**Background**

Many dogs want to fetch for longer than their owners can throw. A maker of moulded pet goods wants an automatic dog ball launcher: the dog drops a ball in, and the machine throws it for the dog to bring back. It is used in gardens, halls and living rooms.

**Goals**

- Throw a felt-covered ball of 63.5 mm and 58 g by 3, 7.6 or 12.2 m, as the owner chooses. Swollen balls up to 67 mm must pass.
- Keep every throw under a 2.4 m ceiling.
- Offer the dog an opening at least 160 mm wide, whose lowest edge is no more than 260 mm above the ground.
- Release one ball at a time, without jamming, when up to three are dropped in together.
- Play for 4 hours on a charge, at up to 50 throws an hour, and recharge overnight.

**Constraints**

- No more than 380 x 380 mm on the ground, 350 mm high and 3.6 kg without the charger.
- It charges from the maker's present 18 V, 1 A adapter, which has a 5.5 x 2.1 mm barrel plug.
- It meets damp grass, saliva and dripping balls. No IP rating is asked for.
- A fault or a flat battery must leave a waiting ball held. All motion must end within 3 s of a throw or a stop command.
- No more than 70 dB(A) at 1 m.
- A worn battery must be replaceable with ordinary tools.
- Volume is 30,000 a year. The shop price is about 200 euros, which allows about 60 euros for parts and assembly.
- The maker is an injection moulder with hand assembly. It has no plastics welding, and its toolroom is small, so every extra mould must earn its place.

# The design

## What a 12.2 m throw asks

I set the barrel at 21 deg. A ball leaving at 14.3 m/s would fly 14.3² x sin 42° / 9.81 = 13.9 m without air, which leaves 1.7 m for drag. It carries ½ x 0.058 x 14.3² = 5.9 J. It rises (14.3 x sin 21°)² / 19.6 = 1.3 m above a muzzle at 0.17 m, well under the ceiling.

| Choice | Taken | Alternatives and why they lose |
|---|---|---|
| Barrel angle | 21 deg | 45 deg needs less speed, but a 12.2 m throw then peaks at 12.2 / 4 = 3 m, above the ceiling |
| Thrower | two driven wheels | A spring arm with 100 mm of draw needs 118 N for 5.9 J, plus a cocking gear, and stands loaded beside the dog. One wheel against a fixed wall moves the ball at half its tread speed, so a 107 mm wheel needs 5,100 rpm |
| Wheel position | left and right of the barrel | Above and below, the upper wheel cuts into the throat and the lower one reaches the ground |
| Ball gate | one sprung pin | A two-pin escapement separates balls better, but needs about one more ball of throat height. That lifts the loading lip from 233 to about 290 mm |

## Gripping the ball without stalling

The wheels measure 107 mm across the middle of their concave treads, and their axes stand 159 mm apart. That leaves a 52 mm gap for a 63.5 mm ball. I estimate the squeeze at 160 N, to be tested. Contact lasts 62 mm, so a friction of 0.46 passes 2 x 0.46 x 160 N x 0.062 m x 2/3 = 6.1 J, just enough.

At 3,800 rpm the tread runs at 21.3 m/s, which leaves speed to lose during the throw. This suits a brushed 12 V, 4,800 rpm motor driving the wheel directly. A 70 mm wheel would need 5,800 rpm. Direct drive also avoids the cost and noise of gears, and brushed motors serve the price aim. At the 3 A limit each motor gives 3 x 0.0235 = 0.07 N m, and I allow 3.5 s for the run-up.

The motor's 3.175 mm shaft can't carry the squeeze alone: 160 N x 20.5 mm / 3.14 mm³ is over 1,000 MPa. A 625 bearing above the wheel therefore takes 160 x 25.5 / 46 = 89 N, and the motor's front bearing takes 71 N. Carrier and cover close round each wheel as a guard. Each wheel unit hangs on four rubber isolators, 40 N apiece, to keep motor noise out of the body.

The ball meets the tyres about 6 mm before the bend's lowest point, so it can't settle out of their reach.

## Holding one ball back

An 8 mm pin reaches 25 mm into the 72 mm throat. A solenoid pulls it clear and a spring shuts it, so loss of power holds the ball. Each ball pushes the pin outward with 0.57 x 0.53 N = 0.3 N, and three with 0.9 N. The plunger's own weight gives 0.15 N, so a spring of 0.55 N would hold one ball but not three. I preload it to 1.3 N, which makes 1.45 N. A pin that reached in only 15 mm would meet the balls further round their sides and take 3 x 0.74 = 2.2 N, too much for it.

With about 0.6 N of friction a ball, the solenoid must start the pin under three with 1.45 + 3 x 0.6 - 0.9 = 2.4 N, and I count on 3 N from it. The spring is long and soft, so its force rises only to 2.8 N when the gate is open.

A ball must fall 63 mm to clear the pin, which takes √(2 x 0.063 / 9.16) = 0.12 s. The gate opens for 0.15 s, to be trimmed by trial. But a second ball lies only 63 mm higher and falls with the first, so it reaches the pin just as the first clears it. A lever above it tells the controller that a ball is waiting. If the lever shows no ball after the first pulse, a second pulse frees one that the pin may have caught.

## A lip a small dog can reach

The funnel's rim lies parallel to the barrel, so its rear edge is low: 233 mm. A level rim at the same centre height would stand at 269 mm and miss the limit. The clear opening is 184 mm.

The body is widest above its lower seam and narrows again to the rim, so a one-piece shell could not leave a mould drawn upward. I split it into left and right shells. The funnel and chute split on the same plane, which opens the bend to the mould.

## Water has a way out

The bend and both wheel guards drip through spouts into three pipes that pass through the base. The soles have drain holes. The main board stands above the wheels and nearly all its leads rise to it, so water runs away from it.

## Pieces and how they are made

At 30,000 a year moulds pay for nearly every plastic piece. One mould each serves both sides for carrier, cover, wheel core, tyre and bearing sleeve.

| Pieces | Material | Process and what it asks |
|---|---|---|
| Shells, chute halves | ABS | Injection moulded, drawn sideways; 3 mm walls, drafted ribs |
| Base | ABS | Injection moulded, drawn upward; hollow screw posts open below |
| Rim and muzzle rings | ABS | Injection moulded; 40 deg catches strip off the core |
| Control strip, button, wheel covers, battery clamp | ABS | Injection moulded |
| Motor carriers, wheel cores | PA6-GF30 | Injection moulded, for stiffness near the motors; cores moulded round the arbors |
| Tyres | EPDM | Moulded and bonded on the cores |
| Arbors | stainless 303 | Turned, with a ground bearing seat |
| Bearing sleeves | silicone | Compression moulded |
| Ball lever | acetal | Injection moulded; runs dry |
| Light guide, socket cover | PC, TPE | Injection moulded |
| Springs | stainless 304 | Coiled |
| Gate buffer, battery pad | EPDM, foam | Die cut |
| Boards | FR4 | Etched and soldered; main board varnished |

Motors, solenoid, switches, bearings, battery, isolators, connectors, feet and screws are bought.

## Battery and leads

A throw takes about 2 x 3 A x 11.1 V x 3.5 s = 233 J for the wheels, and about 4 J for the gate. Two hundred throws need 13 Wh, and the board about 1 Wh. The 11.1 V, 2.6 Ah lithium-ion pack holds 29 Wh in 155 g. The same energy in lead-acid weighs about 0.8 kg and would break the mass limit.

Two motors and the solenoid draw 8.3 A together, behind a 10 A fuse. Leads plug into the main board. Only the two motor plugs there are alike, and no lead crosses a moving joint.

A single electronic switch that failed closed would open the gate or keep a wheel running. The solenoid therefore has two in series, both on only while the gate is to open, and a further switch feeds both wheel motors ahead of their own. Before each throw, with all of them off, weak resistors hold the leads at half the pack's voltage. A switch that has failed closed shifts it, and the launcher then doesn't start. A watchdog restarts a hung controller with all of them off. The model's circuit notes lack these resistors and the watchdog so far.

## Building it and getting back in

1. Build the two wheel units.
2. Lay lever, switch and gate in the left chute half, close the right half on them, and add the main board and wheel units.
3. Clamp the battery to the base and screw the chute down from below.
4. Fit the left shell, then the control strip. Plug in from the open side and test.
5. Fit the right shell, and snap on both rings.

Screws and snaps need no welding. Service runs in reverse.

## Check against the brief

- **Three ranges:** to be tested. The friction margin is thin, falls as the isolators give, and must also pay for opening the muzzle flap. A dripping ball flies shorter. If the longest throw fails, the 52 mm gap must narrow.
- **67 mm balls:** to be tested. The bore is 72 mm and the open gate leaves it free, but the wheels squeeze such a ball by 15 mm instead of 11.5 mm.
- **Ceiling:** met, about 1.5 m of 2.4 m; a ball that took up the 17 m/s the treads keep would reach 2.1 m.
- **Opening and lip:** met, 184 mm wide (least 160) and 233 mm high (most 260).
- **Up to three balls:** missed. Three can bridge in the plain funnel and must be stirred. A slow, soft, driven stirrer must do that, started by a sensor in the funnel, since the lever can't feel bridged balls; its room and price have to be worked out. Single release with two isn't shown either: a means to hold back the upper ball, with the lip still under 260 mm, has to be worked out.
- **Four hours, 200 throws:** met by calculation for the model as drawn, 14 of 29 Wh. The draw of stirrer, shutter and sensors has to be added.
- **Overnight charge from the present adapter:** met; 2.6 Ah at 0.83 A takes 3.1 h plus the final taper.
- **Size:** met, about 326 x 340 x 306 mm of 380 x 380 x 350 mm.
- **Mass:** to be checked. The model's 3.2 kg, an estimate, leaves 0.4 kg for the stirrer, flap, shutter and sensors.
- **Wet use:** to be tested. The body drains but is not sealed.
- **Ball held on a fault:** met for one ball when power is lost, or when one of the gate's two switches fails closed, since the other still cuts the solenoid. To be tested with three, which push the pin with 3 x 0.3 = 0.9 N against its 1.45 N, but harder when wet or stirred. The solenoid's pull falls with the square of the voltage: 3 N at 12 V is 2.3 N at 10.5 V, too weak for three balls. They then stay held, so a stronger solenoid must be chosen.
- **Stop within 3 s:** to be tested. Shorting the motors should stop the wheels in about 2.5 s. The second gate pulse must fit in the 0.5 s left, and a stop command, now a long press that only cuts the power, must short them too.
- **Noise:** to be tested.
- **Battery replacement:** to be tested, and slow. Both rings, both shells and the chute come off first. A screwdriver does the screws; whether the rings unsnap unbroken is to be tested.
- **Small toolroom:** not shown. The pieces drawn so far need 16 injection moulds and two for rubber, whose cost and upkeep have to be worked out.
- **Cost:** not costed, and must be, against 60 euros, before release. Brushed motors, direct drive and the shared wheel-unit moulds serve it; the stirrer, flap, shutter and sensors add to it.

Two risks remain and can't be left. The muzzle is open, the tyres begin about 110 mm inside it, and no sensor sees a hand or a nose there. A sensor must keep the wheels still and the gate shut while anything is in or before the muzzle. As running wheels take 2.5 s to stop, a flap that yields only to a ball from inside must also bar the way to the tyres, at some cost in throw, to be tested.

The throat is the other way in: a child's hand fits past the pin and reaches the tyres about 145 mm below the rim. A shutter must close the throat while the wheels turn, and open only to drop a ball.

The sensor's kind and place, the flap's hinge and the shutter's drive have still to be worked out. The model below has none of these three, nor the stirrer and its sensor, nor a means to hold back the upper ball, and can't be released without them.

design.py (build123d, millimetres) builds the pieces and their assembly, and ends with product, the parts list, where each made piece names the folder of its shop programs. Its other words: bodies: what moves as one, the first standing still; joins: how the copies of a body hold; joints: a tree, each at 0 in the pose drawn; after: joints that move first; holds_by: the pair that keeps a setting, or hand, or load; stops: copies that meet at the end of a range; followers: pushed along until they touch; springs: their two ends; cables: drawn only; order: each copy with the way it comes from, and how far; show: about six seconds of the product at work; comes_out: pulls right out; beside: lies by the product; yearly: how many are made in a year; spec: the ratings, loads, sizes and flows of such a product; turn: leaves its place by turning; drives: what moves each axis; tools: tool points with their payload. Part 1 of 2:

FILE: design.py
"""An automatic ball launcher for dogs. The control strip faces -y; the ball is thrown toward +y."""
import math
from functools import cache

from build123d import *


BALL_D, BALL_WALL = 63.5, 4
WALL = 3  # mouldings
RIB = 1.6
GAP = 0.2  # between mouldings
DRAFT = 1
RIB_DRAFT = 0.6
PILOT, CLEAR, BOSS_D, PILOT_DEPTH = 2.3, 3.3, 6.5, 8.5  # for 2.9 mm thread-forming screws
WELL_D = 7  # sunk screw heads
LUG_W, LUG_H, LUG_SLOT = 7, 10.5, 3.2

# Body. A row is one elliptical section: rear y, rear z, front y, front z, half width.
TILT = 21  # of the rim and the barrel
RIM_Y, RIM_Z, RIM_R = -38, 264, 108.5
RIM_DY, RIM_DZ = RIM_R * math.cos(math.radians(TILT)), RIM_R * math.sin(math.radians(TILT))
SKIN = ((-131, 0, 129, 0, 131), (-153, 57, 156, 61, 155), (-159, 113, 162, 132, 163), (-154, 170, 138, 213, 152),
        (RIM_Y - RIM_DY, RIM_Z - RIM_DZ, RIM_Y + RIM_DY, RIM_Z + RIM_DZ, RIM_R))
SEAM_Z, SEAM_R = 84, 510  # the arched seam between shells and base
SEAM_LOW = 61  # its lowest stretch is level, for the shells' gates
REVEAL, LAP = 0.15, 2  # centre seam: half its gap, and its hidden overlap
COLLAR_R, COLLAR_H = 104.8, 2.7  # carries the rim ring
BEAD, BARB_W = 0.8, 6  # each ring snaps over four barbs, one after the other, and bends between them
CATCH = BEAD / math.tan(math.radians(40))  # the catch's rise: at 40 deg the ring strips off its core
SHELL_LUG_L, SHELL_LUGS = 44, ((37, -142, 83), (37, 142, 83))  # screws of the right shell
SIDE_LUG_L, SIDE_LUG_SLOT, SIDE_LUG = 22, 18, (134, 22, SEAM_LOW + GAP)
SIDE_LUG_AT = Location(SIDE_LUG, 180)
# Ramped fingers reach across the centre seam and guide the other shell in: the side (1 front, -1 rear) and height of each
FINGER_L, FINGER_T, FINGER_H, FINGER_RAMP = 8, 1.3, 4, 2
RIGHT_FINGERS, LEFT_FINGERS = ((-1, 98), (1, 258)), ((-1, 114), (1, 98), (1, 278))
CORE = Location((0, RIM_Y, RIM_Z), (TILT, 0, 0))  # u (its y) runs along the barrel, w (its z) up the throat

# Base. An arch is: crown height, crown radius, flank angle.
SOLE_Z, TOE_R = 2, 22
SIDE_ARCH, FRONT_ARCH, REAR_ARCH = (39, 36, 40), (65, 84, 60), (68, 56, 41)
ARCH_Y, ARCH_DIP = 155, 15  # the end arches fall toward the middle
FOOT_X, FOOT_Y, FOOT_D, FOOT_H = 95, 76, 12, 3
DRAINS, DRAIN_D = ((108, 66), (82, 70)), 5  # in each sole
STANDPIPE, STANDPIPE_Z = (10, 18), 64  # bore and top of the pipes that lead the drips of chute and wheel guards out
TAB_ANGLES, TAB_L, TAB_H = (15, 35, 55, 85), 7, 3  # locate the shells

# Muzzle
MUZZLE_Y, MUZZLE_Z, MUZZLE_TILT = 164, 172, 14
MUZZLE_R, MUZZLE_L, SPIGOT_R, HORN_R, HORN_L = 58, 10, 55.2, 40.5, 30
FLARE_R, FLARE_Z, FLARE_ANGLE = 11, -8, 52  # the neck's blend into the body
MUZZLE = Plane((0, MUZZLE_Y, MUZZLE_Z), x_dir=(-1, 0, 0), z_dir=Vector(0, 1, 0).rotate(Axis.X, MUZZLE_TILT)).location

# Control strip: v (its y) runs up from the button, its z points outward.
PANEL = Plane((0, -150, 191), x_dir=(1, 0, 0), z_dir=Vector(0, -1, 0).rotate(Axis.X, -11)).location
STRIP_W, STRIP_END, STRIP_TOP, SHOULDER_R = 38, -63, 36, 11
STRIP_T, FLANGE_W, FLANGE_T, FLANGE_TOP = 2.3, 4, 1.6, 22
KEEPER_VS = (-42, -8, 8)  # ribs of the shells behind the flange
BUTTON_D, DISH_D, BUTTON_SEAT, BUTTON_TRAVEL = 13.5, 17, -3.2, 0.3
BUTTON_PLAY, BUTTON_FLANGE = 0.3, 1.2  # the cap floats, so that no tolerance can hold the switch down
LAMP_VS, LAMP_D, LAMP_SEAT = (13, 18.5, 24), 2.4, -5
GUIDE_BAR = (8, 16, 1.5)  # joins the light pipes
PORT_V, PORT_W, PORT_L, PORT_FLOOR, PORT_T = -40.5, 13.5, 27, -7, 2
COVER_W, COVER_L, COVER_V, COVER_T = 11.6, 23, -0.5, 2.2
PULL_V, PULL_ANGLE, PULL_H = -5.5, 45, 8  # the cover's lower end rises out of the recess, for a fingertip
TETHER_V, TETHER_D, TETHER_KNOB, TETHER_PLAY = 9.2, 1.8, 2.8, 12  # the cover stays on a tail, and swings aside on it
JACK_BORE, JACK_PIN, JACK_FLANGE = 5.7, 2, 2  # 5.5 x 2.1 barrel socket
PANEL_BOARD, PANEL_BOARD_V, PANEL_BOARD_Z = (30, 44), 6, -11
GUIDE_Z = PANEL_BOARD_Z + 1.5
PANEL_SCREWS, PANEL_PLUG_V = ((-11.5, 5), (11.5, 5)), -11
TACT_H, TACT_STEM = 3.5, 1.5  # 6 x 6 x 5 tactile switch
PCB_T, PCB_R, MAIN_HOLE_D, PANEL_HOLE_D = 1.6, 2, 3.2, 2.4

# Funnel and chute, in the CORE frame
BOWL = ((-97, 2, 97, 2, 97), (-93, -17, 82, -17, 87), (-90, -34, 59, -34, 74), (-87.5, -49, 31, -49, 59),
        (-85, -63, 2, -63, 44), (-82, -80, -16, -80, 32))
GRIP, GRIP_AT = (58, 46, 17), Location((0, 59, -13), (-13, 0, 0))  # half axes of the oval hollow in the front wall
BORE_R, THROAT_U, BEND_R, BARREL_W, BARREL_END = 36, -48, 50, -155, 131
WEB_T, SCREW_PAD = 2.2, 3
WEB = ((-88, -16), (-106, -24), (-106, -54), (-99, -100), (-97, -136), (-72, -178), (0, -206), (111, -206),
       (115, -53), (74, -50), (74, -30))
CHUTE_SCREWS = ((-100, -32), (-93, -108), (-50, -185), (5, -200), (50, -200), (105, -200), (105, -110), (4, -86), (66, -48))
CHUTE_FOOT_X, CHUTE_FOOT_YS, CHUTE_FOOT_Z = 28, (-42, 60), 65  # in the product's frame
SUMP_Y, SUMP_D = 2, 8  # spout at the bend's lowest point

# Gate and ball lever
GATE_W, GATE_STROKE, GUIDE_END = -102, 25, -5
GATE_TIP = THROAT_U + BORE_R - GATE_STROKE  # the open gate leaves the whole bore free
PLUNGER_D, PLUNGER_L, PLUNGER_CHAMFER = 8, 107, 0.5
SOLENOID, SOLENOID_U, SOLENOID_HOLES = (24, 60, 20), 69, 30
SOLENOID_SCREWS = [(SOLENOID_U + s * SOLENOID_HOLES / 2, GATE_W) for s in (1, -1)]
BUFFER_D, BUFFER_BORE, BUFFER_T, CLIP_D, CLIP_T, CLIP_GROOVE = 14, 7.5, 2, 14, 0.9, 7
SPRING_D, SPRING_WIRE, SPRING_FREE = 10, 0.55, 63  # 16 working turns: 1.3 N with the gate shut, 2.8 N with it open
SPRING_U = GUIDE_END + BUFFER_T + CLIP_T
SPRING_L = SOLENOID_U - SOLENOID[1] / 2 - SPRING_U
BALL_U = THROAT_U - BORE_R + BALL_D / 2  # a waiting ball leans on the throat's rear wall and lies on the plunger's end
BALL_W = GATE_W + PLUNGER_D / 2 + math.sqrt((BALL_D / 2) ** 2 - (GATE_TIP + PLUNGER_CHAMFER - BALL_U) ** 2)
LEVER_U, LEVER_W, LEVER_ARM, LEVER_L, LEVER_SWING = -94.5, -52, 20, 32, 11
LEVER_T, LEVER_BACK, NOSE_R, TRUNNION_D = 3, 3, 4, 3
# Subminiature micro switch: its pin is free 9.2 from the holes and trips at 8.5 +-0.3; a waiting ball presses it to 7.85.
SWITCH, SWITCH_HOLES, SWITCH_HOLES_DOWN, SWITCH_PIN_W, SWITCH_PRESSED, SWITCH_ARM = (6.4, 10.2, 19.8), 9.5, 7.3, 2.75, 7.85, 7
SWITCH_PIN_AT = (0, LEVER_U - LEVER_BACK, LEVER_W - SWITCH_ARM)
SWITCH_U, SWITCH_W = SWITCH_PIN_AT[1] - SWITCH_PRESSED + SWITCH_HOLES_DOWN - SWITCH[1] / 2, SWITCH_PIN_AT[2] - SWITCH_PIN_W
SWITCH_PEGS = [(SWITCH_PIN_AT[1] - SWITCH_PRESSED, SWITCH_W + s * SWITCH_HOLES / 2) for s in (1, -1)]
LEAD_CLIP_AT, LEAD_CLIP_W, LEAD_CLIP_T, LEAD_CLIP_BORE, LEAD_CLIP_REACH = CHUTE_SCREWS[1], 7, 1.6, 2.8, 8  # holds the switch's leads
POCKET_X = SWITCH[0] / 2 + GAP
POCKET_TOP, POCKET_FLOOR, POCKET_FALL, WEEP_H = LEVER_W + 5.5, -101, 31, 5  # the floor falls to a slot that leads water back into the throat
RETURN_D, RETURN_WIRE, RETURN_L, RETURN_FREE, RETURN_ARM = 3.3, 0.2, 10, 16, 23.5  # the lever's spring
RETURN_AT = (0, LEVER_U - LEVER_BACK - RETURN_L, LEVER_W - RETURN_ARM)

# Launch wheels: z is the wheel's axis, x points away from the barrel
WHEEL_X, WHEEL_U = 79.5, 8  # a ball meets the tyres 6 mm before the bend's lowest point, so none can lie there out of their reach
TYRE_R, TYRE_W, TYRE_LAND, TREAD_R, TREAD_GROOVES, GROOVE_W, GROOVE_DEPTH = 53.5, 30, 1.5, 45, 48, 3, 1
WHEEL_RIM_R, RIM_BEAD, HUB_R, HUB_L, SPOKES, SKIRT_R = 48, 1.2, 8, 26, 6, 20
ARBOR_D, ARBOR_FOOT, ARBOR_BORE, ARBOR_DRILL, ARBOR_BORE_RUNOUT = 10, -20.5, 3.2, 2.8, 1.1
KNURL_L, SET_SCREW_Z = 14, -17.5
BEARING_Z, JOURNAL_D, SHOULDER_D, SHOULDER_L = 18, 5.005, 7, 2  # a k5 seat, ground
BEARING_BORE, BEARING_D, BEARING_W = 5, 16, 5  # 625
SLEEVE_D, SLEEVE_LIP, SLEEVE_LUGS, SLEEVE_LUG_W, SLEEVE_GRIP, SLEEVE_LEAD = 19, 1.5, 3, 4, 0.3, 0.5
MOTOR_D, MOTOR_L, MOTOR_PILOT, MOTOR_HOLES, SHAFT_D, SHAFT_L, SHAFT_FLAT = 36, 57, 13, 25, 3.175, 16, 1.2  # 555 can motor
MOTOR_TAGS, TAG_L, MOTOR_LEAD_D = 26, 5, 1.8
TIE_W, TIE_T, TIE_DOWN = 2.5, 1, 49  # a cable tie holds the leads against the can
LEAD_Y = math.sqrt(((MOTOR_D + MOTOR_LEAD_D) / 2 + 0.1) ** 2 - (MOTOR_TAGS / 2) ** 2)
GUARD_R, GUARD_EDGE, CARRIER_DEPTH, COVER_DEPTH = 58, -38.5, 25.5, 20.5
ARBOR_BORE_L = SHAFT_L - CARRIER_DEPTH - ARBOR_FOOT  # the bore's step stops on the shaft's end, 1 mm before the arbor would meet the motor
SPOUT_R, SPOUT_D, SPOUT_L = 54.5, 5, 8  # drains the carrier at its lowest point
GUARD_SCREW_R, GUARD_SCREW_ANGLES, GUARD_LUG_T = 64.5, (55, 115, -115, -55), 3
EAR_X, EAR_Y, EAR_Z, EAR_W, EAR_T, GUARD_RIB = -36.5, 32, 33, 16, 2.2, 2.2
GROMMET_D, GROMMET_L, GROMMET_WAIST, POST_D = 12, 7.5, 8.5, 6
POST_ROOT = WHEEL_X + EAR_X - GROMMET_L / 2
POST_END = POST_ROOT + GROMMET_L - 0.3  # the screw's head stops here and squeezes the isolator
POSTS = [(WHEEL_U + a * EAR_Y, BARREL_W + b * EAR_Z) for a in (1, -1) for b in (1, -1)]
WINDOW, WINDOW_U = (80, 35), WHEEL_U - 2  # longer to the rear, where the bend's wall stands further out and the wheel recoils
WHEELS = [CORE * Pos(s * WHEEL_X, WHEEL_U, BARREL_W) * Rot(0, 0, 90 - 90 * s) for s in (1, -1)]  # right, left

# Battery, low on the base behind the wheel guards
PACK, PACK_AT = (70, 56, 19), (-69, -76, 49)  # three 18650 cells in series
PAD, PAD_R, PAD_SQUEEZED = (50, 16, 6), 3, 4
CLAMP_SPAN, CLAMP_W, CLAMP_X, CLAMP_POST_D = 68, 20, -58, 10
CLAMP_Z = PACK_AT[2] + PACK[2] + PAD_SQUEEZED

# Main board, on edge on the right chute's web, above all that gets wet. Its x runs along u, its y along w
MAIN_BOARD, MAIN_X, MAIN_U, MAIN_W = (86, 62), 24, 75, -82
MAIN_HOLES = [(x, y) for x in (-27, 33) for y in (-4, 23)]
MAIN_POSTS = [(MAIN_U + x, MAIN_W + y) for x, y in MAIN_HOLES]
MAIN = CORE * Plane.YZ.location * Pos(MAIN_U, MAIN_W, MAIN_X)
# Sockets on the main board: piece, x, y, turn. Only the two motors share a housing, so that no other plug fits another's socket.
SOCKETS = {"pack": ("Pack", -36, -22, -90), "right": ("Motor", -2, -24, 0), "left": ("Motor", 19, -24, 0), "gate": ("Gate", 35, -24, 0),
           "ball": ("Switch", -38, -8, -90), "panel": ("Panel", -38, 7, -90), "charge": ("Charge", -38, 21, -90)}
# JST housings: ways, pitch, length, width, height of the socket, height with its plug
PLUGS = {"Pack": (3, 3.96, 11.8, 8.5, 9, 16), "Motor": (2, 3.96, 7.9, 8.5, 9, 16), "Gate": (2, 2.5, 7.4, 5.8, 7, 10),
         "Switch": (2, 2, 5.9, 4.5, 6, 8), "Panel": (6, 2, 13.9, 4.5, 6, 8),
         "Charge": (2, 1.5, 4.5, 3.5, 4.5, 6)}  # this plug passes through the charging socket's hole and nut
PLUG_GRIP = 0.04

UP = (Align.CENTER, Align.CENTER, Align.MIN)
DOWN = (Align.CENTER, Align.CENTER, Align.MAX)


# ---------------------------------------------------------------- shared forms

def lean(height, angle=DRAFT):
    return height * math.tan(math.radians(angle))


def Peg(top_d, height, mode=Mode.ADD, angle=RIB_DRAFT):
    """A drafted round boss or hole whose narrow end lies at the location and which reaches down from it."""
    return Cone(top_d / 2 + lean(height, angle), top_d / 2, height, align=DOWN, mode=mode)


def Pilot(depth):
    """A drafted hole for a thread-forming screw that enters at the location."""
    play = lean(depth / 2, RIB_DRAFT)
    return Cone(PILOT / 2 - play, PILOT / 2 + play, depth, align=DOWN, mode=Mode.SUBTRACT)


def blade(length, thick, height):
    """A drafted rib whose top edge lies along x at the origin."""
    with BuildPart() as rib:
        with BuildSketch(Plane.XY.offset(-height)):
            Rectangle(length + 2 * lean(height, RIB_DRAFT), thick + 2 * lean(height, RIB_DRAFT))
        with BuildSketch():
            Rectangle(length, thick)
        loft(ruled=True)
    return rib.part


def turned(*points):
    """The solid of revolution about z of an outline of (r, z) points."""
    with BuildPart() as form:
        with BuildSketch(Plane.XZ):
            Polygon(*points, align=None)
        revolve(axis=Axis.Z)
    return form.part


def row_at(rows, t):
    """The section at t (0 to 1) on the smooth curve through the rows: rear point, front point, half width."""
    n = len(rows) - 1
    weights = [math.prod((t * n - j) / (i - j) for j in range(n + 1) if j != i) for i in range(n + 1)]
    y0, z0, y1, z1, half = (sum(w * v for w, v in zip(weights, column)) for column in zip(*rows))
    return Vector(0, y0, z0), Vector(0, y1, z1), half


@cache
def hull(rows, inset=0, sections=7, points=20):
    """A smooth body lofted through elliptical sections; inset moves its surface inward."""
    wires = []
    for t in (k / (sections - 1) for k in range(sections)):
        rear, front, half = row_at(rows, t)
        d_rear, d_front, d_half = (b - a for a, b in zip(row_at(rows, t - 0.01), row_at(rows, t + 0.01)))
        along = (front - rear).normalized()
        normal = Vector(1, 0, 0).cross(along)
        rear += along * inset * d_rear.length / abs(d_rear.dot(normal))
        front -= along * inset * d_front.length / abs(d_front.dot(normal))
        half -= inset * math.hypot(1, 2 * d_half / (d_rear + d_front).dot(normal))
        turns = [2 * math.pi * k / points for k in range(points)]
        ring = [(rear + front) / 2 + (rear - front) / 2 * math.sin(a) - Vector(half * math.cos(a), 0, 0) for a in turns]
        ways = [(rear - front) / 2] * 2
        wires.append(Wire([Edge.make_spline([*ring, ring[0]], ways, parameters=[*turns, 2 * math.pi], scale=False)]))
    return Solid.make_loft(wires)


def on_skin(start, way, inset=0):
    """Where a ray from inside the body meets the skin."""
    hits = hull(SKIN, inset).find_intersection_points(Axis(start, way))
    return max((point for point, _ in hits), key=lambda point: point.dot(Vector(way)))


def panel_depth(x, v, inset=0):
    """The skin's height over the PANEL plane."""
    plane = Plane(PANEL)
    return plane.to_local_coords(on_skin(plane.from_local_coords((x, v, -30)), plane.z_dir, inset)).Z


def seam_height(x):
    return max(SEAM_Z - SEAM_R + math.sqrt(SEAM_R ** 2 - x ** 2), SEAM_LOW)


def under_seam(lift=0):
    """All that lies below the seam between shells and base."""
    with BuildPart() as under:
        with Locations((0, 0, SEAM_Z + lift - SEAM_R)):
            Cylinder(SEAM_R, 500, rotation=(90, 0, 0))
        with Locations((0, 0, SEAM_LOW + lift)):
            Box(500, 500, 100, align=DOWN)
    return under.part


def lug(length):
    """A block for a screw from below at the origin; it reaches back along -x to its wall."""
    root = LUG_W / 2 + lean(length)
    with BuildPart() as block:
        with BuildSketch():
            with BuildLine():
                Polyline((0, LUG_W / 2), (-length, root), (-length, -root), (0, -LUG_W / 2))
                ThreePointArc((0, -LUG_W / 2), (LUG_W / 2, 0), (0, LUG_W / 2))
            make_face()
        extrude(amount=2 * LUG_H)
        split(bisect_by=Plane.XY.offset(LUG_H).rotated((0, DRAFT, 0)), keep=Keep.BOTTOM)
    return block.part


def lug_cores(reach):
    """The pilot hole of a lug, and the slot that hollows it as far back as reach."""
    with BuildPart() as cores:
        Cylinder(PILOT / 2, PILOT_DEPTH, align=UP)
        with Locations((-(reach + BOSS_D / 2) / 2, 0, PILOT_DEPTH)):
            add(blade(reach - BOSS_D / 2, LUG_SLOT, PILOT_DEPTH))
    return cores.part


# ---------------------------------------------------------------- shells

def snout(inset, tip):
    """The flared neck under the muzzle ring; tip carries its outline on to the axis."""
    with BuildPart() as form:
        with BuildSketch(Plane.XZ):
            with BuildLine():
                start = 12 + 5 * inset
                flare = CenterArc((MUZZLE_R + FLARE_R - 0.5, FLARE_Z), FLARE_R + inset, 180 + start, FLARE_ANGLE - start)
                hem = flare @ 1 + (flare % 1) * 28
                Polyline(flare @ 1, hem, (MUZZLE_R, -60 - inset), (0, -60 - inset), *tip, flare @ 0)
            make_face()
        revolve(axis=Axis.Z)
    return form.part.moved(MUZZLE)


def strip_outline(grow=0):
    """The control strip as seen square on."""
    half, foot = STRIP_W / 2 + grow, STRIP_END + STRIP_W / 2
    flare, waist = STRIP_W / 2 + SHOULDER_R, STRIP_TOP - SHOULDER_R + 2
    with BuildSketch() as outline:
        with BuildLine():
            CenterArc((0, foot), half, -90, 90)
            Line((half, foot), (half, waist))
            shoulder = CenterArc((flare, waist), SHOULDER_R - grow, 180, -70)
            Polyline(shoulder @ 1, ((shoulder @ 1).X + 1, STRIP_TOP + 12), (0, STRIP_TOP + 12))
            mirror(about=Plane.YZ)
        make_face()
    return outline.sketch


def strip_window():
    with BuildPart() as window:
        with BuildSketch(Plane.XY.offset(-20)):
            add(strip_outline(GAP))
        extrude(amount=100)
    return window.part.moved(PANEL)


def barbs(r, foot, land, top):
    """Four barbs round a seat of radius r: the catch rises from foot, and the lead-in runs from land to top."""
    with BuildPart() as four:
        with Locations(*[(0, s * r * math.sin(math.pi / 4)) for s in (1, -1)]):
            Box(2 * r, BARB_W, 30)
        add(turned((r - 1, foot - CATCH / 4), (r - BEAD / 4, foot - CATCH / 4), (r + BEAD, foot + CATCH), (r + BEAD, land), (r - 0.2, top), (r - 1, top)), mode=Mode.INTERSECT)
    return four.part


def lug_pocket(x, y, z, depth=PILOT_DEPTH + 1):
    """The hollow under the roof of a shell's lug; its outline follows the inside of the shell's lower edge."""
    edge = [on_skin((px, 0, seam_height(px)), (0, y, 0), WALL + 0.3) for px in (x, x + SHELL_LUG_L / 2, x + SHELL_LUG_L)]
    first, middle, last = [(point.X, point.Y) for point in edge]
    with BuildPart() as pocket:
        with BuildSketch(Plane.XY.offset(z + PILOT_DEPTH)):
            with BuildLine():
                ThreePointArc(first, middle, last)
                Polyline(last, (x, last[1]), first)
            make_face()
        extrude(amount=-depth, taper=-RIB_DRAFT)
    return pocket.part


def shell_lug(x, y, z):
    """A boss for a screw from below, tied to the wall by a web and a roof."""
    out, inner = math.copysign(1, y), abs(y) - LUG_W / 2
    with BuildPart() as tie:
        with BuildSketch(Plane.XY.offset(z)):
            Polygon((x - RIB, out * inner), (x + SHELL_LUG_L, out * (inner - lean(SHELL_LUG_L))), (x + SHELL_LUG_L, out * 170), (x - RIB, out * 170), align=None)
        extrude(amount=LUG_H, dir=(0, 0, 1))
        split(bisect_by=Plane((x - RIB, y, z + LUG_H - 0.6)).rotated((0, -RIB_DRAFT, 0)), keep=Keep.BOTTOM)
        add(lug_pocket(x, y, z), mode=Mode.SUBTRACT)
        with Locations((x, y, z)):
            Cone(BOSS_D / 2, BOSS_D / 2 + 0.1, LUG_H - 1, align=UP)
            Cylinder(PILOT / 2, PILOT_DEPTH - 0.5, align=UP, mode=Mode.SUBTRACT)
    return tie.part


def fingers(places, lap):
    """Ribs on the inside of the right shell that reach across the seam, behind the other shell's wall, which begins at x = lap."""
    with BuildPart() as ribs:
        for side, z in places:
            below, root, above = (on_skin((0, 0, z + step), (0, side, 0), WALL) for step in (-1, 0, 1))
            outward = (above - below).cross(Vector(side, 0, 0)).normalized()
            frame = Plane(root, x_dir=outward, z_dir=(-1, 0, 0))
            with Locations(frame):
                with Locations((1 - FINGER_H / 2, 0, FINGER_L)):
                    add(blade(FINGER_H + 2, FINGER_T, FINGER_L + 38))
            with BuildSketch(Plane(frame.location * Plane.XZ.location)):
                Polygon((-GAP, -lap), (3, -lap), (3, FINGER_L + 1), (-GAP - FINGER_RAMP, FINGER_L + 1), (-GAP - 0.1, LAP + 1), align=None)
            extrude(amount=FINGER_T, both=True, mode=Mode.SUBTRACT)
        add(hull(SKIN, WALL - 0.8), mode=Mode.INTERSECT)
    return ribs.part


@cache
def shell_half():
    """The right shell, with stock for the lap beyond the centre plane."""
    with BuildPart() as fittings:
        for place in SHELL_LUGS:
            add(shell_lug(*place))
        add(lug(SIDE_LUG_L).moved(SIDE_LUG_AT))
        for v in KEEPER_VS:
            seat = panel_depth(STRIP_W / 2 + FLANGE_W, v, WALL + GAP + FLANGE_T) - GAP
            with Locations(PANEL):
                with Locations(Location((STRIP_W / 2 + 1, v, seat - 2), (0, -90, 0))):
                    add(blade(4, 1.2, 40))
                with Locations(Location((STRIP_W / 2 + FLANGE_W + 0.5, v, seat + 2), (0, -90, 0))):
                    add(blade(6, 1, 25))
        add(hull(SKIN, WALL / 2), mode=Mode.INTERSECT)
    with BuildPart() as shell:
        add(hull(SKIN))
        # the neck ends in a spigot with barbs for the muzzle ring
        add(snout(0, [(0, -1), (SPIGOT_R - 0.6, -3.4), (SPIGOT_R, -4.3), (SPIGOT_R, -MUZZLE_L - 0.1)]))
        add(barbs(SPIGOT_R, -7.1, -5.8, -4.2).moved(MUZZLE))
        add(hull(SKIN, WALL), mode=Mode.SUBTRACT)
        add(snout(WALL, [(0, 0), (SPIGOT_R - 2, 0), (SPIGOT_R - 2, -12)]), mode=Mode.SUBTRACT)
        # collar and barbs for the rim ring
        with BuildSketch(Plane(CORE * Plane.XZ.location)):
            Polygon((COLLAR_R - 2, -1.2), (RIM_R + 0.3, -3.6), (RIM_R - 1, -0.1), (COLLAR_R, 0.1), (COLLAR_R, COLLAR_H - 0.2),
                    (COLLAR_R - 0.3, COLLAR_H), (COLLAR_R - 2, COLLAR_H - 0.2), align=None)
        revolve(axis=Axis.Z.located(CORE))
        add(barbs(COLLAR_R, 0.45, 1.7, COLLAR_H - 0.1).moved(CORE))
        split(bisect_by=Plane.YZ.offset(-LAP))
        add(under_seam(GAP), mode=Mode.SUBTRACT)
        add(strip_window(), mode=Mode.SUBTRACT)
        add(fittings.part)
        add(lug_cores(SIDE_LUG_SLOT).moved(SIDE_LUG_AT), mode=Mode.SUBTRACT)
    return shell.part


def make_shell_right():
    with BuildPart() as outer_lap:
        with Locations((REVEAL, 0, 0)):
            Box(10, 500, 700, align=(Align.MAX, Align.CENTER, Align.CENTER))
        add(hull(SKIN, WALL / 2 + GAP / 2), mode=Mode.SUBTRACT)
    with BuildPart() as shell:
        add(shell_half())
        add(outer_lap.part, mode=Mode.SUBTRACT)
        add(fingers(RIGHT_FINGERS, GAP - LAP))
    return shell.part


def make_shell_left():
    with BuildPart() as rebate:
        Box(2 * (LAP + GAP), 500, 700)
        add(hull(SKIN, WALL / 2 - GAP / 2), mode=Mode.INTERSECT)
    with BuildPart() as shell:
        add(shell_half())
        split(bisect_by=Plane.YZ.offset(REVEAL))
        add(rebate.part, mode=Mode.SUBTRACT)
        add(fingers(LEFT_FINGERS, LAP + 2 * GAP))
        mirror(about=Plane.YZ, mode=Mode.REPLACE)
    return shell.part


def make_rim_ring():
    seat = COLLAR_R + 0.1
    with BuildPart() as ring:
        with BuildSketch(Plane.XZ):
            with BuildLine():
                land = Line((RIM_R, GAP), (RIM_R - lean(1.2), 1.4))
                shoulder = JernArc(land @ 1, land % 1, 3.3, 90)
                Line(shoulder @ 1, (97.5, 4.5))
                ThreePointArc((97.5, 4.5), (94.8, 3.4), (93.4, 1.2))
                # the skirt's back leans further than the catch, so that the ring is free to swell as it leaves its core
                Polyline((93.4, 1.2), (92.2, -1.6), (93, -1.6), (96.8, COLLAR_H), (seat, COLLAR_H + GAP),
                         (seat + BEAD, 1.8), (seat + BEAD, 0.5 + CATCH), (seat, 0.5), (seat, 0.3), (seat + 0.1, GAP), (RIM_R, GAP))
            make_face()
        revolve(axis=Axis.Z)
    return ring.part


def make_muzzle_ring():
    seat = SPIGOT_R + 0.1
    with BuildPart() as ring:
        with BuildSketch(Plane.XZ):
            with BuildLine():
                Line((MUZZLE_R, -MUZZLE_L), (MUZZLE_R - 0.2, -4.5))
                ThreePointArc((MUZZLE_R - 0.2, -4.5), (53.5, 0), (49, -3))
                Polyline((49, -3), (HORN_R + 0.3, -HORN_L + 6), (HORN_R, -HORN_L), (HORN_R + 2, -HORN_L), (HORN_R + 2.4, -HORN_L + 5.5),
                         (51, -3.8), (52.5, -2.3), (54.5, -2.6), (seat + BEAD, -5.2), (seat + BEAD, CATCH - 7.05), (seat, -7.05),
                         (seat, -7.5), (seat + BEAD + 0.2, -MUZZLE_L), (MUZZLE_R, -MUZZLE_L))
            make_face()
        revolve(axis=Axis.Z)
    return ring.part


# ---------------------------------------------------------------- base

def arch(crown, radius, flank, grow=0):
    """A round crown on straight flanks, with its top at crown + grow."""
    with BuildSketch() as outline:
        with BuildLine():
            top = CenterArc((0, crown - radius), radius + grow, 90 - flank, 2 * flank)
            right, left = top @ 0 - (top % 0) * 130, top @ 1 + (top % 1) * 130
            Polyline(top @ 0, right, left, top @ 1)
        make_face()
    return outline.sketch


@cache
def base_form(inset=0):
    """The body's lower part on its four legs."""
    with BuildPart() as form:
        with Locations((0, 0, SOLE_Z + inset)):
            Box(2 * ARCH_Y + 20, 2 * ARCH_Y + 20, SEAM_Z + 20, align=UP)
        with BuildSketch(Plane.YZ):
            add(arch(*SIDE_ARCH, inset))
        extrude(amount=200, both=True, mode=Mode.SUBTRACT)
        for side, shape in ((1, FRONT_ARCH), (-1, REAR_ARCH)):
            with BuildSketch(Plane.XZ.offset(-side * (ARCH_Y + 15))):
                with Locations((0, lean(15, ARCH_DIP))):
                    add(arch(*shape, inset))
            extrude(amount=ARCH_Y + 18, dir=Vector(0, -side, -lean(1, ARCH_DIP)), mode=Mode.SUBTRACT)
        toes = form.edges().group_by(Axis.Z)[0].filter_by(lambda e: max(abs(e.center().X), abs(e.center().Y)) < ARCH_Y)
        fillet(toes, TOE_R - inset)
        add(hull(SKIN, inset), mode=Mode.INTERSECT)
    return form.part


# Tops of the base's hollow posts, which screws pass from below, and of its posts for screws from above
BASE_WELLS = [(s * x, y, z) for s in (-1, 1) for x, y, z in (*SHELL_LUGS, SIDE_LUG)]
BASE_WELLS += [(s * CHUTE_FOOT_X, y, CHUTE_FOOT_Z) for y in CHUTE_FOOT_YS for s in (1, -1)]
CLAMP_POSTS = [(CLAMP_X, PACK_AT[1] + a * CLAMP_SPAN / 2, CLAMP_Z) for a in (1, -1)]
SPOUT_Y = (CORE * Pos(0, WHEEL_U - SPOUT_R - SPOUT_D / 2, BARREL_W - CARRIER_DEPTH - SPOUT_L / 2)).position.Y
STANDPIPES = [(0, SUMP_Y), (WHEEL_X, SPOUT_Y), (-WHEEL_X, SPOUT_Y)]


def standpipes(grow=0):
    """The bores of the three standpipes, which widen toward the ground."""
    with BuildPart() as pipes:
        with BuildSketch(Plane.XY.offset(STANDPIPE_Z)):
            with Locations(*STANDPIPES):
                SlotOverall(STANDPIPE[1] + 2 * grow, STANDPIPE[0] + 2 * grow, rotation=90)
        extrude(amount=-45, taper=-RIB_DRAFT)
    return pipes.part


def base_cores():
    """What is cored into the base from below."""
    with BuildPart() as cores:
        with Locations(*[(x, y, z - WALL) for x, y, z in BASE_WELLS]):
            Peg(WELL_D, 60)
        with Locations(*[(x, y, z - PILOT_DEPTH - RIB) for x, y, z in CLAMP_POSTS]):
            Peg(CLAMP_POST_D - 3.6, 60)
        add(standpipes())
    return cores.part


def make_base():
    spots = []
    for angle in (a + half for t in TAB_ANGLES for a in (t, -t) for half in (0, 180)):
        way = Vector(1, 0, 0).rotate(Axis.Z, angle)
        z = seam_height(ARCH_Y * way.X)
        spots.append(Location(on_skin((0, 0, z), way, WALL + GAP), (0, 0, angle)))
    with BuildPart() as fittings:
        with Locations(*spots):
            with Locations((-TAB_L / 2 + 1.5, 0, -0.5)):
                add(blade(TAB_L + 3, 1.3, 35))
            with Locations((-TAB_L / 2 + 0.1, 0, TAB_H)):
                add(blade(TAB_L - 0.4, 1.1, TAB_H + 1))
        # the wells' tops are chamfered, for the shells' lugs to ride up
        with Locations(*BASE_WELLS):
            add(turned((0, 0), (WELL_D / 2 + 1, 0), (WELL_D / 2 + 2, -1), (WELL_D / 2 + 2 + lean(59, RIB_DRAFT), -60), (0, -60)))
        with Locations(*CLAMP_POSTS):
            Peg(CLAMP_POST_D, 70)
        add(standpipes(RIB))
        # battery cradle: two bearers with horns, and a stop at each end
        with Locations(PACK_AT):
            with GridLocations(PACK[0] - 24, 0, 2, 1):
                add(blade(PACK[1] + 14, 1.4, PACK_AT[2]), rotation=(0, 0, 90))
            with Locations((0, 0, 10)):
                with GridLocations(PACK[0] - 24, PACK[1] + 7, 2, 2):
                    add(blade(6, 1.1, 11), rotation=(0, 0, 90))
                with Locations(*[(s * (PACK[0] / 2 + 2.7), -8) for s in (1, -1)]):
                    add(blade(4, 1.3, 11))
            with Locations(*[(s * (PACK[0] / 2 - 3.5), -8) for s in (1, -1)]):
                add(blade(17, 1.6, PACK_AT[2]))
        add(base_form(WALL / 2), mode=Mode.INTERSECT)
    with BuildPart() as base:
        add(base_form())
        add(under_seam(), mode=Mode.INTERSECT)
        add(base_form(WALL), mode=Mode.SUBTRACT)
        add(fittings.part)
        add(base_cores(), mode=Mode.SUBTRACT)
        with Locations(*BASE_WELLS):
            Hole(CLEAR / 2, WALL + 1)
        with Locations(*CLAMP_POSTS):
            Hole(PILOT / 2, PILOT_DEPTH)
        with BuildSketch(Plane.XY.offset(FOOT_H)):
            with GridLocations(2 * FOOT_X, 2 * FOOT_Y, 2, 2):
                Circle(FOOT_D / 2 + GAP)
        extrude(amount=-FOOT_H, mode=Mode.SUBTRACT)
        for x, y in DRAINS:
            with GridLocations(2 * x, 2 * y, 2, 2):
                Hole(DRAIN_D / 2, 12)
    return base.part


# ---------------------------------------------------------------- control strip

def port_well(grow=0):
    """The recess for the charging socket, in the PANEL frame."""
    with BuildPart() as well:
        with BuildSketch(Plane.XY.offset(PORT_FLOOR - grow)):
            with Locations((0, PORT_V)):
                SlotOverall(PORT_L - 1.5 + 2 * grow, PORT_W - 1.5 + 2 * grow, rotation=90)
        extrude(amount=10, taper=-7)
    return well.part


def make_control_strip():
    to_panel = PANEL.inverse()
    with BuildSketch() as flange_outline:
        with Locations((0, (FLANGE_TOP + STRIP_END - FLANGE_W) / 2)):
            plate = Rectangle(STRIP_W + 2 * FLANGE_W, FLANGE_TOP - STRIP_END + FLANGE_W)
        fillet(plate.vertices().group_by(Axis.Y)[0], STRIP_W / 2 + FLANGE_W - 1)
    with BuildPart() as flange:
        extrude(flange_outline.sketch, amount=20, both=True)
        add(hull(SKIN, WALL + GAP).moved(to_panel), mode=Mode.INTERSECT)
    with BuildPart() as hollow:
        extrude(strip_outline(-2), amount=20, both=True)
        with Locations((0, FLANGE_TOP + 10, 0)):
            Box(2 * STRIP_W, 18, 40)
        add(hull(SKIN, STRIP_T).moved(to_panel), mode=Mode.INTERSECT)
    with BuildPart() as fittings:
        add(port_well(PORT_T))
        with Locations((0, 0, BUTTON_SEAT)):
            Cylinder(DISH_D / 2 + 0.5, 5, align=UP)
        with BuildSketch(Plane.XY.offset(LAMP_SEAT)):
            with Locations((0, LAMP_VS[1])):
                SlotCenterToCenter(LAMP_VS[2] - LAMP_VS[0], LAMP_D + 2.6, rotation=90)
        extrude(amount=5)
        with Locations(*[Location((x, v, PANEL_BOARD_Z), (180, 0, 0)) for x, v in PANEL_SCREWS]):
            Peg(4.8, 12)
        add(hull(SKIN, WALL / 2).moved(to_panel), mode=Mode.INTERSECT)
    with BuildPart() as strip:
        extrude(strip_outline(), amount=20, both=True)
        add(hull(SKIN).moved(to_panel), mode=Mode.INTERSECT)
        add(flange.part)
        add(hull(SKIN, WALL + GAP + FLANGE_T).moved(to_panel), mode=Mode.SUBTRACT)
        add(hollow.part, mode=Mode.SUBTRACT)
        add(fittings.part)
        add(port_well(), mode=Mode.SUBTRACT)
        with Locations((0, PORT_V)):
            Hole(4.1, 20)  # M8 barrel socket
            with Locations((0, TETHER_V)):
                Hole(TETHER_D / 2 + 0.15, 20)
        Hole(BUTTON_D / 2 + GAP, 20)
        with Locations((0, 0, -1.5)):
            Cone(BUTTON_D / 2, DISH_D / 2 + 1, 2.4, align=UP, mode=Mode.SUBTRACT)
        with Locations(*[(0, v) for v in LAMP_VS]):
            Hole(LAMP_D / 2 + 0.1, 20)
        with Locations(*[(x, v, PANEL_BOARD_Z) for x, v in PANEL_SCREWS]):
            Cone(0.92, 0.78, 8, align=UP, mode=Mode.SUBTRACT)  # pilots for 2.2 mm screws, cored down to the wall
    return strip.part


def make_button():
    pusher, top = PANEL_BOARD_Z + TACT_H + TACT_STEM, BUTTON_SEAT - BUTTON_PLAY
    with BuildPart() as button:
        with BuildSketch(Plane.XZ):
            cap = Polygon((0, 0), (BUTTON_D / 2 - 0.1, -0.2), (BUTTON_D / 2, top), (BUTTON_D / 2 + 1.3, top),
                          (BUTTON_D / 2 + 1.3, top - BUTTON_FLANGE), (BUTTON_D / 2 - 1.3, top - BUTTON_FLANGE), (BUTTON_D / 2 - 1.5, -1.7),
                          (1.4, -1.6), (1.3, pusher), (0, pusher), align=None)
            fillet(cap.vertices().sort_by_distance((BUTTON_D / 2, 0))[0], 0.8)
        revolve(axis=Axis.Z)
    return button.part


def make_light_guide():
    with BuildPart() as guide:
        with Locations((0, LAMP_VS[1], GUIDE_Z)):
            Box(*GUIDE_BAR, align=UP)
            with GridLocations(GUIDE_BAR[0] - 1.4, 0, 2, 1):
                Box(1.4, GUIDE_BAR[1], GUIDE_Z - PANEL_BOARD_Z, align=DOWN)
        with Locations(*[(0, v, LAMP_SEAT) for v in LAMP_VS]):
            Peg(LAMP_D + 0.8, LAMP_SEAT - GUIDE_Z - 1)
        for v in LAMP_VS:
            tip = round(panel_depth(0, v), 1) - GAP
            with Locations((0, v, tip)):
                Peg(LAMP_D - 0.1, tip - LAMP_SEAT)
    return guide.part


def make_socket_cover():
    knob, run = -(JACK_FLANGE + PORT_T + TETHER_PLAY), COVER_L / 2 + 1
    rise, knee = lean(run, PULL_ANGLE), PULL_V + lean(COVER_T, PULL_ANGLE / 2)
    with BuildPart() as cover:
        with BuildSketch():
            with Locations((0, COVER_V)):
                SlotOverall(COVER_L, COVER_W, rotation=90)
        extrude(amount=PULL_H, taper=DRAFT)
        with BuildSketch(Plane.YZ) as side:
            Polygon((run, 0), (run, COVER_T), (knee, COVER_T), (knee - run, COVER_T + rise), (PULL_V - run, rise), (PULL_V, 0), align=None)
            fillet(side.vertices().sort_by_distance((knee, COVER_T))[0], 2)
        extrude(amount=COVER_W, both=True, mode=Mode.INTERSECT)
        # a hollow stem that sticks in the socket, and the tail with its knob
        add(turned((JACK_PIN / 2 + 0.4, 0), (JACK_BORE / 2 + 0.12, 0), (JACK_BORE / 2 + 0.12, -3), (JACK_BORE / 2 - 0.4, -4), (JACK_PIN / 2 + 0.5, -4)))
        with Locations((0, TETHER_V)):
            add(turned((0, 0), (TETHER_D / 2, 0), (TETHER_D / 2, knob + 0.15), (TETHER_KNOB / 2, knob - 0.35), (TETHER_KNOB / 2, knob - 0.8),
                       (TETHER_D / 2 - 0.3, knob - 3), (0, knob - 3)))
    return cover.part


# ---------------------------------------------------------------- funnel and chute

def grip(grow=0):
    with BuildPart() as hollow:
        add(Solid.make_sphere(1, Plane((0, 0, 0), x_dir=(0, -1, 0), z_dir=(1, 0, 0))))
        scale(by=tuple(half + grow for half in GRIP))
    return hollow.part.moved(GRIP_AT)


@cache
def passage(grow=0):
    """The ball's way through funnel, throat, bend and barrel, with the grip in the funnel's front wall."""
    with BuildPart() as way:
        with BuildLine(Plane.YZ) as line:
            FilletPolyline((THROAT_U, -55 - grow), (THROAT_U, BARREL_W), (BARREL_END + WALL - grow, BARREL_W), radius=BEND_R)
        with BuildSketch(Plane((0, THROAT_U, -55 - grow), x_dir=(-1, 0, 0), z_dir=(0, 0, -1))):
            Circle(BORE_R + grow)
        sweep(path=line.wire())
        add(hull(BOWL, -grow))
        add(grip(grow))
        split(bisect_by=Plane.XY.offset(BOWL[0][1] - 0.1), keep=Keep.BOTTOM)
    return way.part


CHUTE_FEET = [CORE.inverse() * Pos(CHUTE_FOOT_X, y, CHUTE_FOOT_Z) for y in CHUTE_FOOT_YS]
SUMP = CORE.inverse() * Pos(0, SUMP_Y, CHUTE_FOOT_Z)


def wall_openings():
    """The gate's bore, the slots for the lever's nose and its pocket's water, and the spout's bore, all on the centre plane."""
    with BuildPart() as openings:
        with Locations(Location((0, GUIDE_END, GATE_W), (-90, 0, 0))):
            Cylinder(PLUNGER_D / 2 + 0.3, 12, align=DOWN)
        with Locations((0, THROAT_U - BORE_R, LEVER_W - 17)):
            Box(LEVER_T + 2, 10, 22)
        with Locations(Location((0, THROAT_U - BORE_R - 1, POCKET_FLOOR), (-POCKET_FALL, 0, 0))):
            Box(LEVER_T + 2, 12, WEEP_H, align=UP)
        with Locations(SUMP):
            Cylinder(SUMP_D / 2, 22, align=UP)
    return openings.part


def post_cores(grow=0):
    """The isolator posts are hollowed from the bore."""
    with BuildPart() as cores:
        with Locations(Plane.YZ.offset(POST_END - PILOT_DEPTH - 3 + grow)):
            with Locations(*[Location((u, w), math.copysign(90, BARREL_W - w)) for u, w in POSTS]):
                Peg(4.4 + 2 * grow, POST_END - PILOT_DEPTH)
    return cores.part


def lever_pocket(grow=0):
    """The room of lever and switch; it is open to the rear."""
    front, back = THROAT_U - BORE_R - 1 - grow / 2, LEVER_U - 18 + 2.5 * grow
    floor = [(u, POCKET_FLOOR + lean(THROAT_U - BORE_R - 1 - u, POCKET_FALL) - grow / math.cos(math.radians(POCKET_FALL))) for u in (back, front)]
    with BuildPart() as pocket:
        with BuildSketch(Plane.YZ):
            Polygon(*floor, (front, POCKET_TOP + grow), (back, POCKET_TOP + grow), align=None)
        extrude(amount=POCKET_X + grow, both=True)
    return pocket.part


@cache
def chute_half():
    """What the right and the left half share; it lies on +x."""
    with BuildPart() as web:
        with BuildSketch(Plane.YZ) as outline:
            Polygon(*WEB, align=None)
            fillet(outline.vertices(), 5)
        extrude(amount=WEB_T)
        # keel and feet
        with Locations(CORE.inverse() * Pos(0, sum(CHUTE_FOOT_YS) / 2, CHUTE_FOOT_Z)):
            Box(WEB_T, CHUTE_FOOT_YS[1] - CHUTE_FOOT_YS[0], 40, align=(Align.MIN, Align.CENTER, Align.MIN))
        with Locations(*CHUTE_FEET):
            add(lug(CHUTE_FOOT_X))
            with Locations(Location((-2, 0, LUG_H + 22), (0, 90, 0))):
                add(blade(46, RIB, CHUTE_FOOT_X - 2))
        # housing of lever and switch, windows for solenoid and spring
        add(lever_pocket(WEB_T))
        add(lever_pocket(), mode=Mode.SUBTRACT)
        with Locations(RETURN_AT):
            with Locations((0, 0.25, 0)):
                Box(2 * POCKET_X + 1, 4.5, 6.4)
            with Locations(Location((0, 0, 0), (-90, 0, 0))):
                Cylinder(RETURN_D / 2 + 0.3, 4, align=UP, mode=Mode.SUBTRACT)
        split(bisect_by=Plane.YZ)
        with BuildSketch(Plane.YZ):
            with Locations((SOLENOID_U, GATE_W)):
                Rectangle(SOLENOID[1] + 2 * GAP, SOLENOID[2] + 2 * GAP)
            with Locations((GUIDE_END, GATE_W)):
                Rectangle(SOLENOID_U - GUIDE_END, BUFFER_D + 2, align=(Align.MIN, Align.CENTER))
        extrude(amount=WEB_T, mode=Mode.SUBTRACT)
    with BuildPart() as chute:
        add(passage(WALL))
        with Locations(Location((0, GUIDE_END, GATE_W), (-90, 0, 0))):
            Cylinder(PLUNGER_D / 2 + 2.5, 10, align=DOWN)
        with Locations(SUMP):
            Cylinder(SUMP_D / 2 + WEB_T, 20, align=UP)
        with Locations(Plane.YZ.offset(POST_ROOT)):
            with Locations(*POSTS):
                Peg(8.4, POST_ROOT)
                Cone(POST_D / 2, POST_D / 2 - 0.1, POST_END - POST_ROOT, align=UP)
        split(bisect_by=Plane.YZ)
        add(web.part)
        add(passage(), mode=Mode.SUBTRACT)
        add(post_cores(), mode=Mode.SUBTRACT)
        with Locations(*CHUTE_FEET):
            add(lug_cores(CHUTE_FOOT_X - 2), mode=Mode.SUBTRACT)
        with Locations(Plane.YZ.offset(POST_END)):
            with Locations(*POSTS):
                Pilot(PILOT_DEPTH + 1)
        with BuildSketch(Plane.YZ.offset(BORE_R / 2)):
            with Locations((WINDOW_U, BARREL_W)):
                RectangleRounded(*WINDOW, 4)
        extrude(amount=BORE_R, mode=Mode.SUBTRACT)
        add(wall_openings(), mode=Mode.SUBTRACT)
        with Locations(Plane.YZ.offset(POCKET_X)):
            with Locations((LEVER_U, LEVER_W)):
                Hole(TRUNNION_D / 2 + GAP / 2, WEB_T + 1)
    return chute.part

def solenoid_room(grow=0):
    """Under the bridge that carries the solenoid."""
    with BuildPart() as room:
        with Locations(Location((SOLENOID[0] / 2 + grow, SOLENOID_U, GATE_W), (0, 90, 0))):
            add(blade(SOLENOID[2] + 2 * (GAP + 0.1 + grow), SOLENOID[1] + 0.6 - 4 * grow, SOLENOID[0] / 2 + grow))
    return room.part


def board_post_cores():
    """The main board's posts are hollowed from the centre plane."""
    with BuildPart() as cores:
        with Locations(Plane.YZ.offset(MAIN_X - PILOT_DEPTH - RIB)):
            with Locations(*MAIN_POSTS):
                Peg(BOSS_D - 2 * RIB, MAIN_X - PILOT_DEPTH)
    return cores.part


def make_chute_right():
    with BuildPart() as chute:
        add(chute_half())
        with Locations(Plane.YZ.offset(MAIN_X)):
            with Locations(*MAIN_POSTS):
                Peg(BOSS_D, MAIN_X - 1)
                Pilot(PILOT_DEPTH)
        add(board_post_cores(), mode=Mode.SUBTRACT)
        # each screw hole is sunk for a spigot of the left half
        with Locations(Plane.YZ):
            with Locations(*CHUTE_SCREWS):
                Cylinder(BOSS_D / 2 + 0.5, SCREW_PAD, align=UP)
                Hole(CLEAR / 2, SCREW_PAD + 1)
                Hole(2.6, 1.2)
    return chute.part


def make_chute_left():
    with BuildPart() as chute:
        add(chute_half())
        add(solenoid_room(WALL))
        add(solenoid_room(), mode=Mode.SUBTRACT)
        with Locations(Plane.YZ.offset(SOLENOID[0] / 2)):
            with Locations(*SOLENOID_SCREWS):
                Hole(1.7, WALL + 1)
        with Locations(Plane.YZ.offset(POCKET_X)):
            with Locations(*SWITCH_PEGS):
                Cylinder(1.1, 2 * POCKET_X - 1, align=DOWN)
        with Locations(Plane.YZ):
            with Locations(*CHUTE_SCREWS):
                with Locations((0, 0, PILOT_DEPTH)):
                    Peg(BOSS_D, PILOT_DEPTH)
                add(turned((0, 0), (2.5, 0), (2.5, -0.6), (2.2, -1), (0, -1)))
                with Locations(Location((0, 0, -1), (180, 0, 0))):
                    Pilot(PILOT_DEPTH + 2)
        mirror(about=Plane.YZ, mode=Mode.REPLACE)
    return chute.part


def make_ball_lever():
    centre = (BALL_U - LEVER_U - math.sqrt((BALL_D / 2 + NOSE_R + 0.05) ** 2 - (BALL_W - LEVER_W + LEVER_ARM) ** 2), -LEVER_ARM)
    swing = math.radians(LEVER_SWING)
    tail = (THROAT_U - BORE_R - WALL - LEVER_U - LEVER_L * math.sin(swing)) / math.cos(swing)  # meets the throat's outside when no ball waits
    with BuildPart() as lever:
        with BuildSketch(Plane.YZ):
            with BuildLine():
                nose = CenterArc(centre, NOSE_R, -70, 110)
                Polyline(nose @ 1, (2, -7), (2, 0), (-LEVER_BACK, 0), (-LEVER_BACK, -LEVER_L), (tail, -LEVER_L), (tail, 5.5 - LEVER_L), nose @ 0)
            make_face()
        extrude(amount=LEVER_T / 2, both=True)
        with Locations(Plane.YZ):
            Cylinder(3.2, LEVER_T)
            Cylinder(2.1, 2 * (POCKET_X - GAP))
            Cylinder(TRUNNION_D / 2, 2 * (POCKET_X + WEB_T))
        with Locations(Location((0, -LEVER_BACK, -RETURN_ARM), (90, 0, 0))):
            Cone(1.3, 0.8, 2.5, align=UP)  # seats the spring
        chamfer([lever.edges().group_by(Axis.X)[k][0] for k in (0, -1)], 0.4)
    return lever.part


def make_gate_buffer():
    with BuildPart() as buffer:
        with BuildSketch():
            Circle(BUFFER_D / 2)
            Circle(BUFFER_BORE / 2, mode=Mode.SUBTRACT)
        extrude(amount=BUFFER_T)
    return buffer.part


def coil(d, wire, length):
    with BuildPart() as spring:
        with BuildSketch():
            Circle(d / 2)
            Circle(d / 2 - wire, mode=Mode.SUBTRACT)
        extrude(amount=length)
    return spring.part


def make_gate_spring():
    return coil(SPRING_D, SPRING_WIRE, SPRING_L)


def make_lever_spring():
    return coil(RETURN_D, RETURN_WIRE, RETURN_L)


# ---------------------------------------------------------------- wheel units

def guard_edge():
    """The drafted plane at which a guard is open toward the barrel."""
    return Plane((GUARD_EDGE, 0, 0), z_dir=Vector(1, 0, 0).rotate(Axis.Y, -DRAFT))


def guard_half(depth):
    """A ribbed cup, open at z = 0, with two slotted ears for isolators."""
    ear_h = EAR_Z + GROMMET_D / 2 - depth
    with BuildPart() as ear:
        with Locations(Location((0, 0, -ear_h), (180, 0, 90))):
            add(blade(EAR_W, EAR_T, ear_h + 1))
        for side in (1, -1):
            with BuildSketch(Plane.XY.offset(0.5)):
                with Locations((7.5, side * (EAR_W / 2 - 1.1))):
                    Rectangle(15, RIB)
            with BuildSketch(Plane.XY.offset(1 - ear_h)):
                with Locations((1, side * (EAR_W / 2 - 1.1))):
                    Rectangle(2, RIB - 0.4)
            loft(ruled=True)
        with BuildSketch(Plane.YZ):
            with Locations((0, depth - EAR_Z)):
                Circle(GROMMET_WAIST / 2)
                Trapezoid(GROMMET_WAIST + 2 * lean(8, 3), 8, 87, align=(Align.CENTER, Align.MAX))
        extrude(amount=WALL, both=True, mode=Mode.SUBTRACT)
    with BuildPart() as guard:
        with BuildSketch(Plane.XZ) as section:
            Polygon((0, -depth), (GUARD_R + WALL - lean(depth), -depth), (GUARD_R + WALL, 0), (GUARD_R, 0),
                    (GUARD_R - lean(depth - WALL), WALL - depth), (0, WALL - depth), align=None)
            fillet(section.vertices().group_by(Axis.Y)[0].sort_by(Axis.X)[-1], 2.5)
        revolve(axis=Axis.Z)
        with BuildSketch(Plane.XY.offset(-depth)):
            for r in (22, 42):
                add(Face(Wire.make_circle(r + RIB / 2), [Wire.make_circle(r - RIB / 2)]))
            with PolarLocations(39.5, 10):
                Rectangle(35, RIB)
            with Locations((EAR_X, EAR_Y), (EAR_X, -EAR_Y)):
                Rectangle(34, EAR_W + 4, mode=Mode.SUBTRACT)
        extrude(amount=-GUARD_RIB)
        split(bisect_by=guard_edge())
        with Locations((EAR_X, EAR_Y, -depth), (EAR_X, -EAR_Y, -depth)):
            add(ear.part)
    return guard.part


GUARD_SCREWS = [Rot(0, 0, angle) * Pos(GUARD_SCREW_R, 0, 0) for angle in GUARD_SCREW_ANGLES]


def spout_bores():
    with BuildPart() as bores:
        with Locations(*[Location((0, s * SPOUT_R, -CARRIER_DEPTH - SPOUT_L), (180, 0, 0)) for s in (1, -1)]):
            Peg(SPOUT_D, SPOUT_L + WALL + 1)
    return bores.part


def make_motor_carrier():
    floor = WALL - CARRIER_DEPTH
    with BuildPart() as carrier:
        add(guard_half(CARRIER_DEPTH))
        add(turned((SKIRT_R - 3, floor), (SKIRT_R - 1.4, floor), (SKIRT_R - 1.5, floor + 3), (SKIRT_R - 2.9, floor + 3)))  # labyrinth
        with Locations(*GUARD_SCREWS):
            add(guard_lug(PILOT_DEPTH))
            Hole(PILOT / 2, PILOT_DEPTH + 1)
        Cylinder(GUARD_R + 1.2, 2.2, align=DOWN, mode=Mode.SUBTRACT)  # takes the cover's lip
        # two spouts, since the carrier serves both sides: the lower one drains it
        with Locations(*[Location((0, s * SPOUT_R, -CARRIER_DEPTH - SPOUT_L), (180, 0, 0)) for s in (1, -1)]):
            Peg(SPOUT_D + 2.6, SPOUT_L + 1)
        add(spout_bores(), mode=Mode.SUBTRACT)
        with Locations((0, 0, floor)):
            Hole(MOTOR_PILOT / 2 + 0.05, WALL + 1)  # 555 motor face: pilot 13, two M3 at 25
            with GridLocations(0, MOTOR_HOLES, 1, 2):
                Hole(1.7, WALL + 1)
    return carrier.part


def sleeve_outline(grow=0):
    with BuildSketch() as outline:
        Circle(SLEEVE_D / 2 + grow)
        with PolarLocations(SLEEVE_D / 2, SLEEVE_LUGS):
            Rectangle(4 + 2 * grow, SLEEVE_LUG_W + 2 * grow)
    return outline.sketch


SLEEVE_TOP = BEARING_Z + BEARING_W + SLEEVE_LIP


def sleeve_seat(grow=0):
    with BuildPart() as seat:
        for z, play in ((WALL - COVER_DEPTH, 0.09), (-SLEEVE_TOP - grow, 0)):
            with BuildSketch(Plane.XY.offset(z)):
                add(sleeve_outline(grow + play - 0.1))
        loft(ruled=True)
    return seat.part


def guard_lug(height):
    """A screw boss tied to the outside of a guard's rim."""
    with BuildPart() as boss:
        Cone(BOSS_D / 2 + 0.2, BOSS_D / 2 + 0.2 + lean(height), height, align=DOWN)
        with Locations(Location((-BOSS_D / 2 - 0.2, 0, -height), (180, 0, 0))):
            add(blade(3, 3.6, height))
    return boss.part


def make_wheel_cover():
    """It is fitted upside down, on the carrier."""
    with BuildPart() as cover:
        add(guard_half(COVER_DEPTH))
        # the lip pilots the cover, and sheds spray inside the carrier's wall
        add(turned((GUARD_R, 0), (GUARD_R + 1.1, 0), (GUARD_R + 1.1, 1.5), (GUARD_R + 0.8, 2), (GUARD_R, 2)))
        split(bisect_by=guard_edge())
        with Locations(*GUARD_SCREWS):
            add(guard_lug(GUARD_LUG_T))
            Hole(CLEAR / 2, GUARD_LUG_T + 1)
        # seat of the bearing sleeve, with its lead-in
        add(sleeve_seat(2.1))
        add(sleeve_seat(), mode=Mode.SUBTRACT)
        for z, grow in ((WALL - COVER_DEPTH, SLEEVE_LEAD), (WALL - COVER_DEPTH - 2 * SLEEVE_LEAD, -SLEEVE_LEAD)):
            with BuildSketch(Plane.XY.offset(z)):
                add(sleeve_outline(grow))
        loft(ruled=True, mode=Mode.SUBTRACT)
    return cover.part


def make_bearing_sleeve():
    with BuildPart() as sleeve:
        with BuildSketch():
            add(sleeve_outline())
        extrude(amount=BEARING_W + SLEEVE_LIP)
        bore = (BEARING_D - SLEEVE_GRIP) / 2
        add(turned((0, 0), (bore + SLEEVE_LEAD, 0), (bore, 2 * SLEEVE_LEAD), (bore, BEARING_W), (0, BEARING_W)), mode=Mode.SUBTRACT)
        Hole(BEARING_D / 2 - 2, 10)
    return sleeve.part


ARBOR_TOP = BEARING_Z + BEARING_W + 1
ARBOR_CHAMFER = 0.5
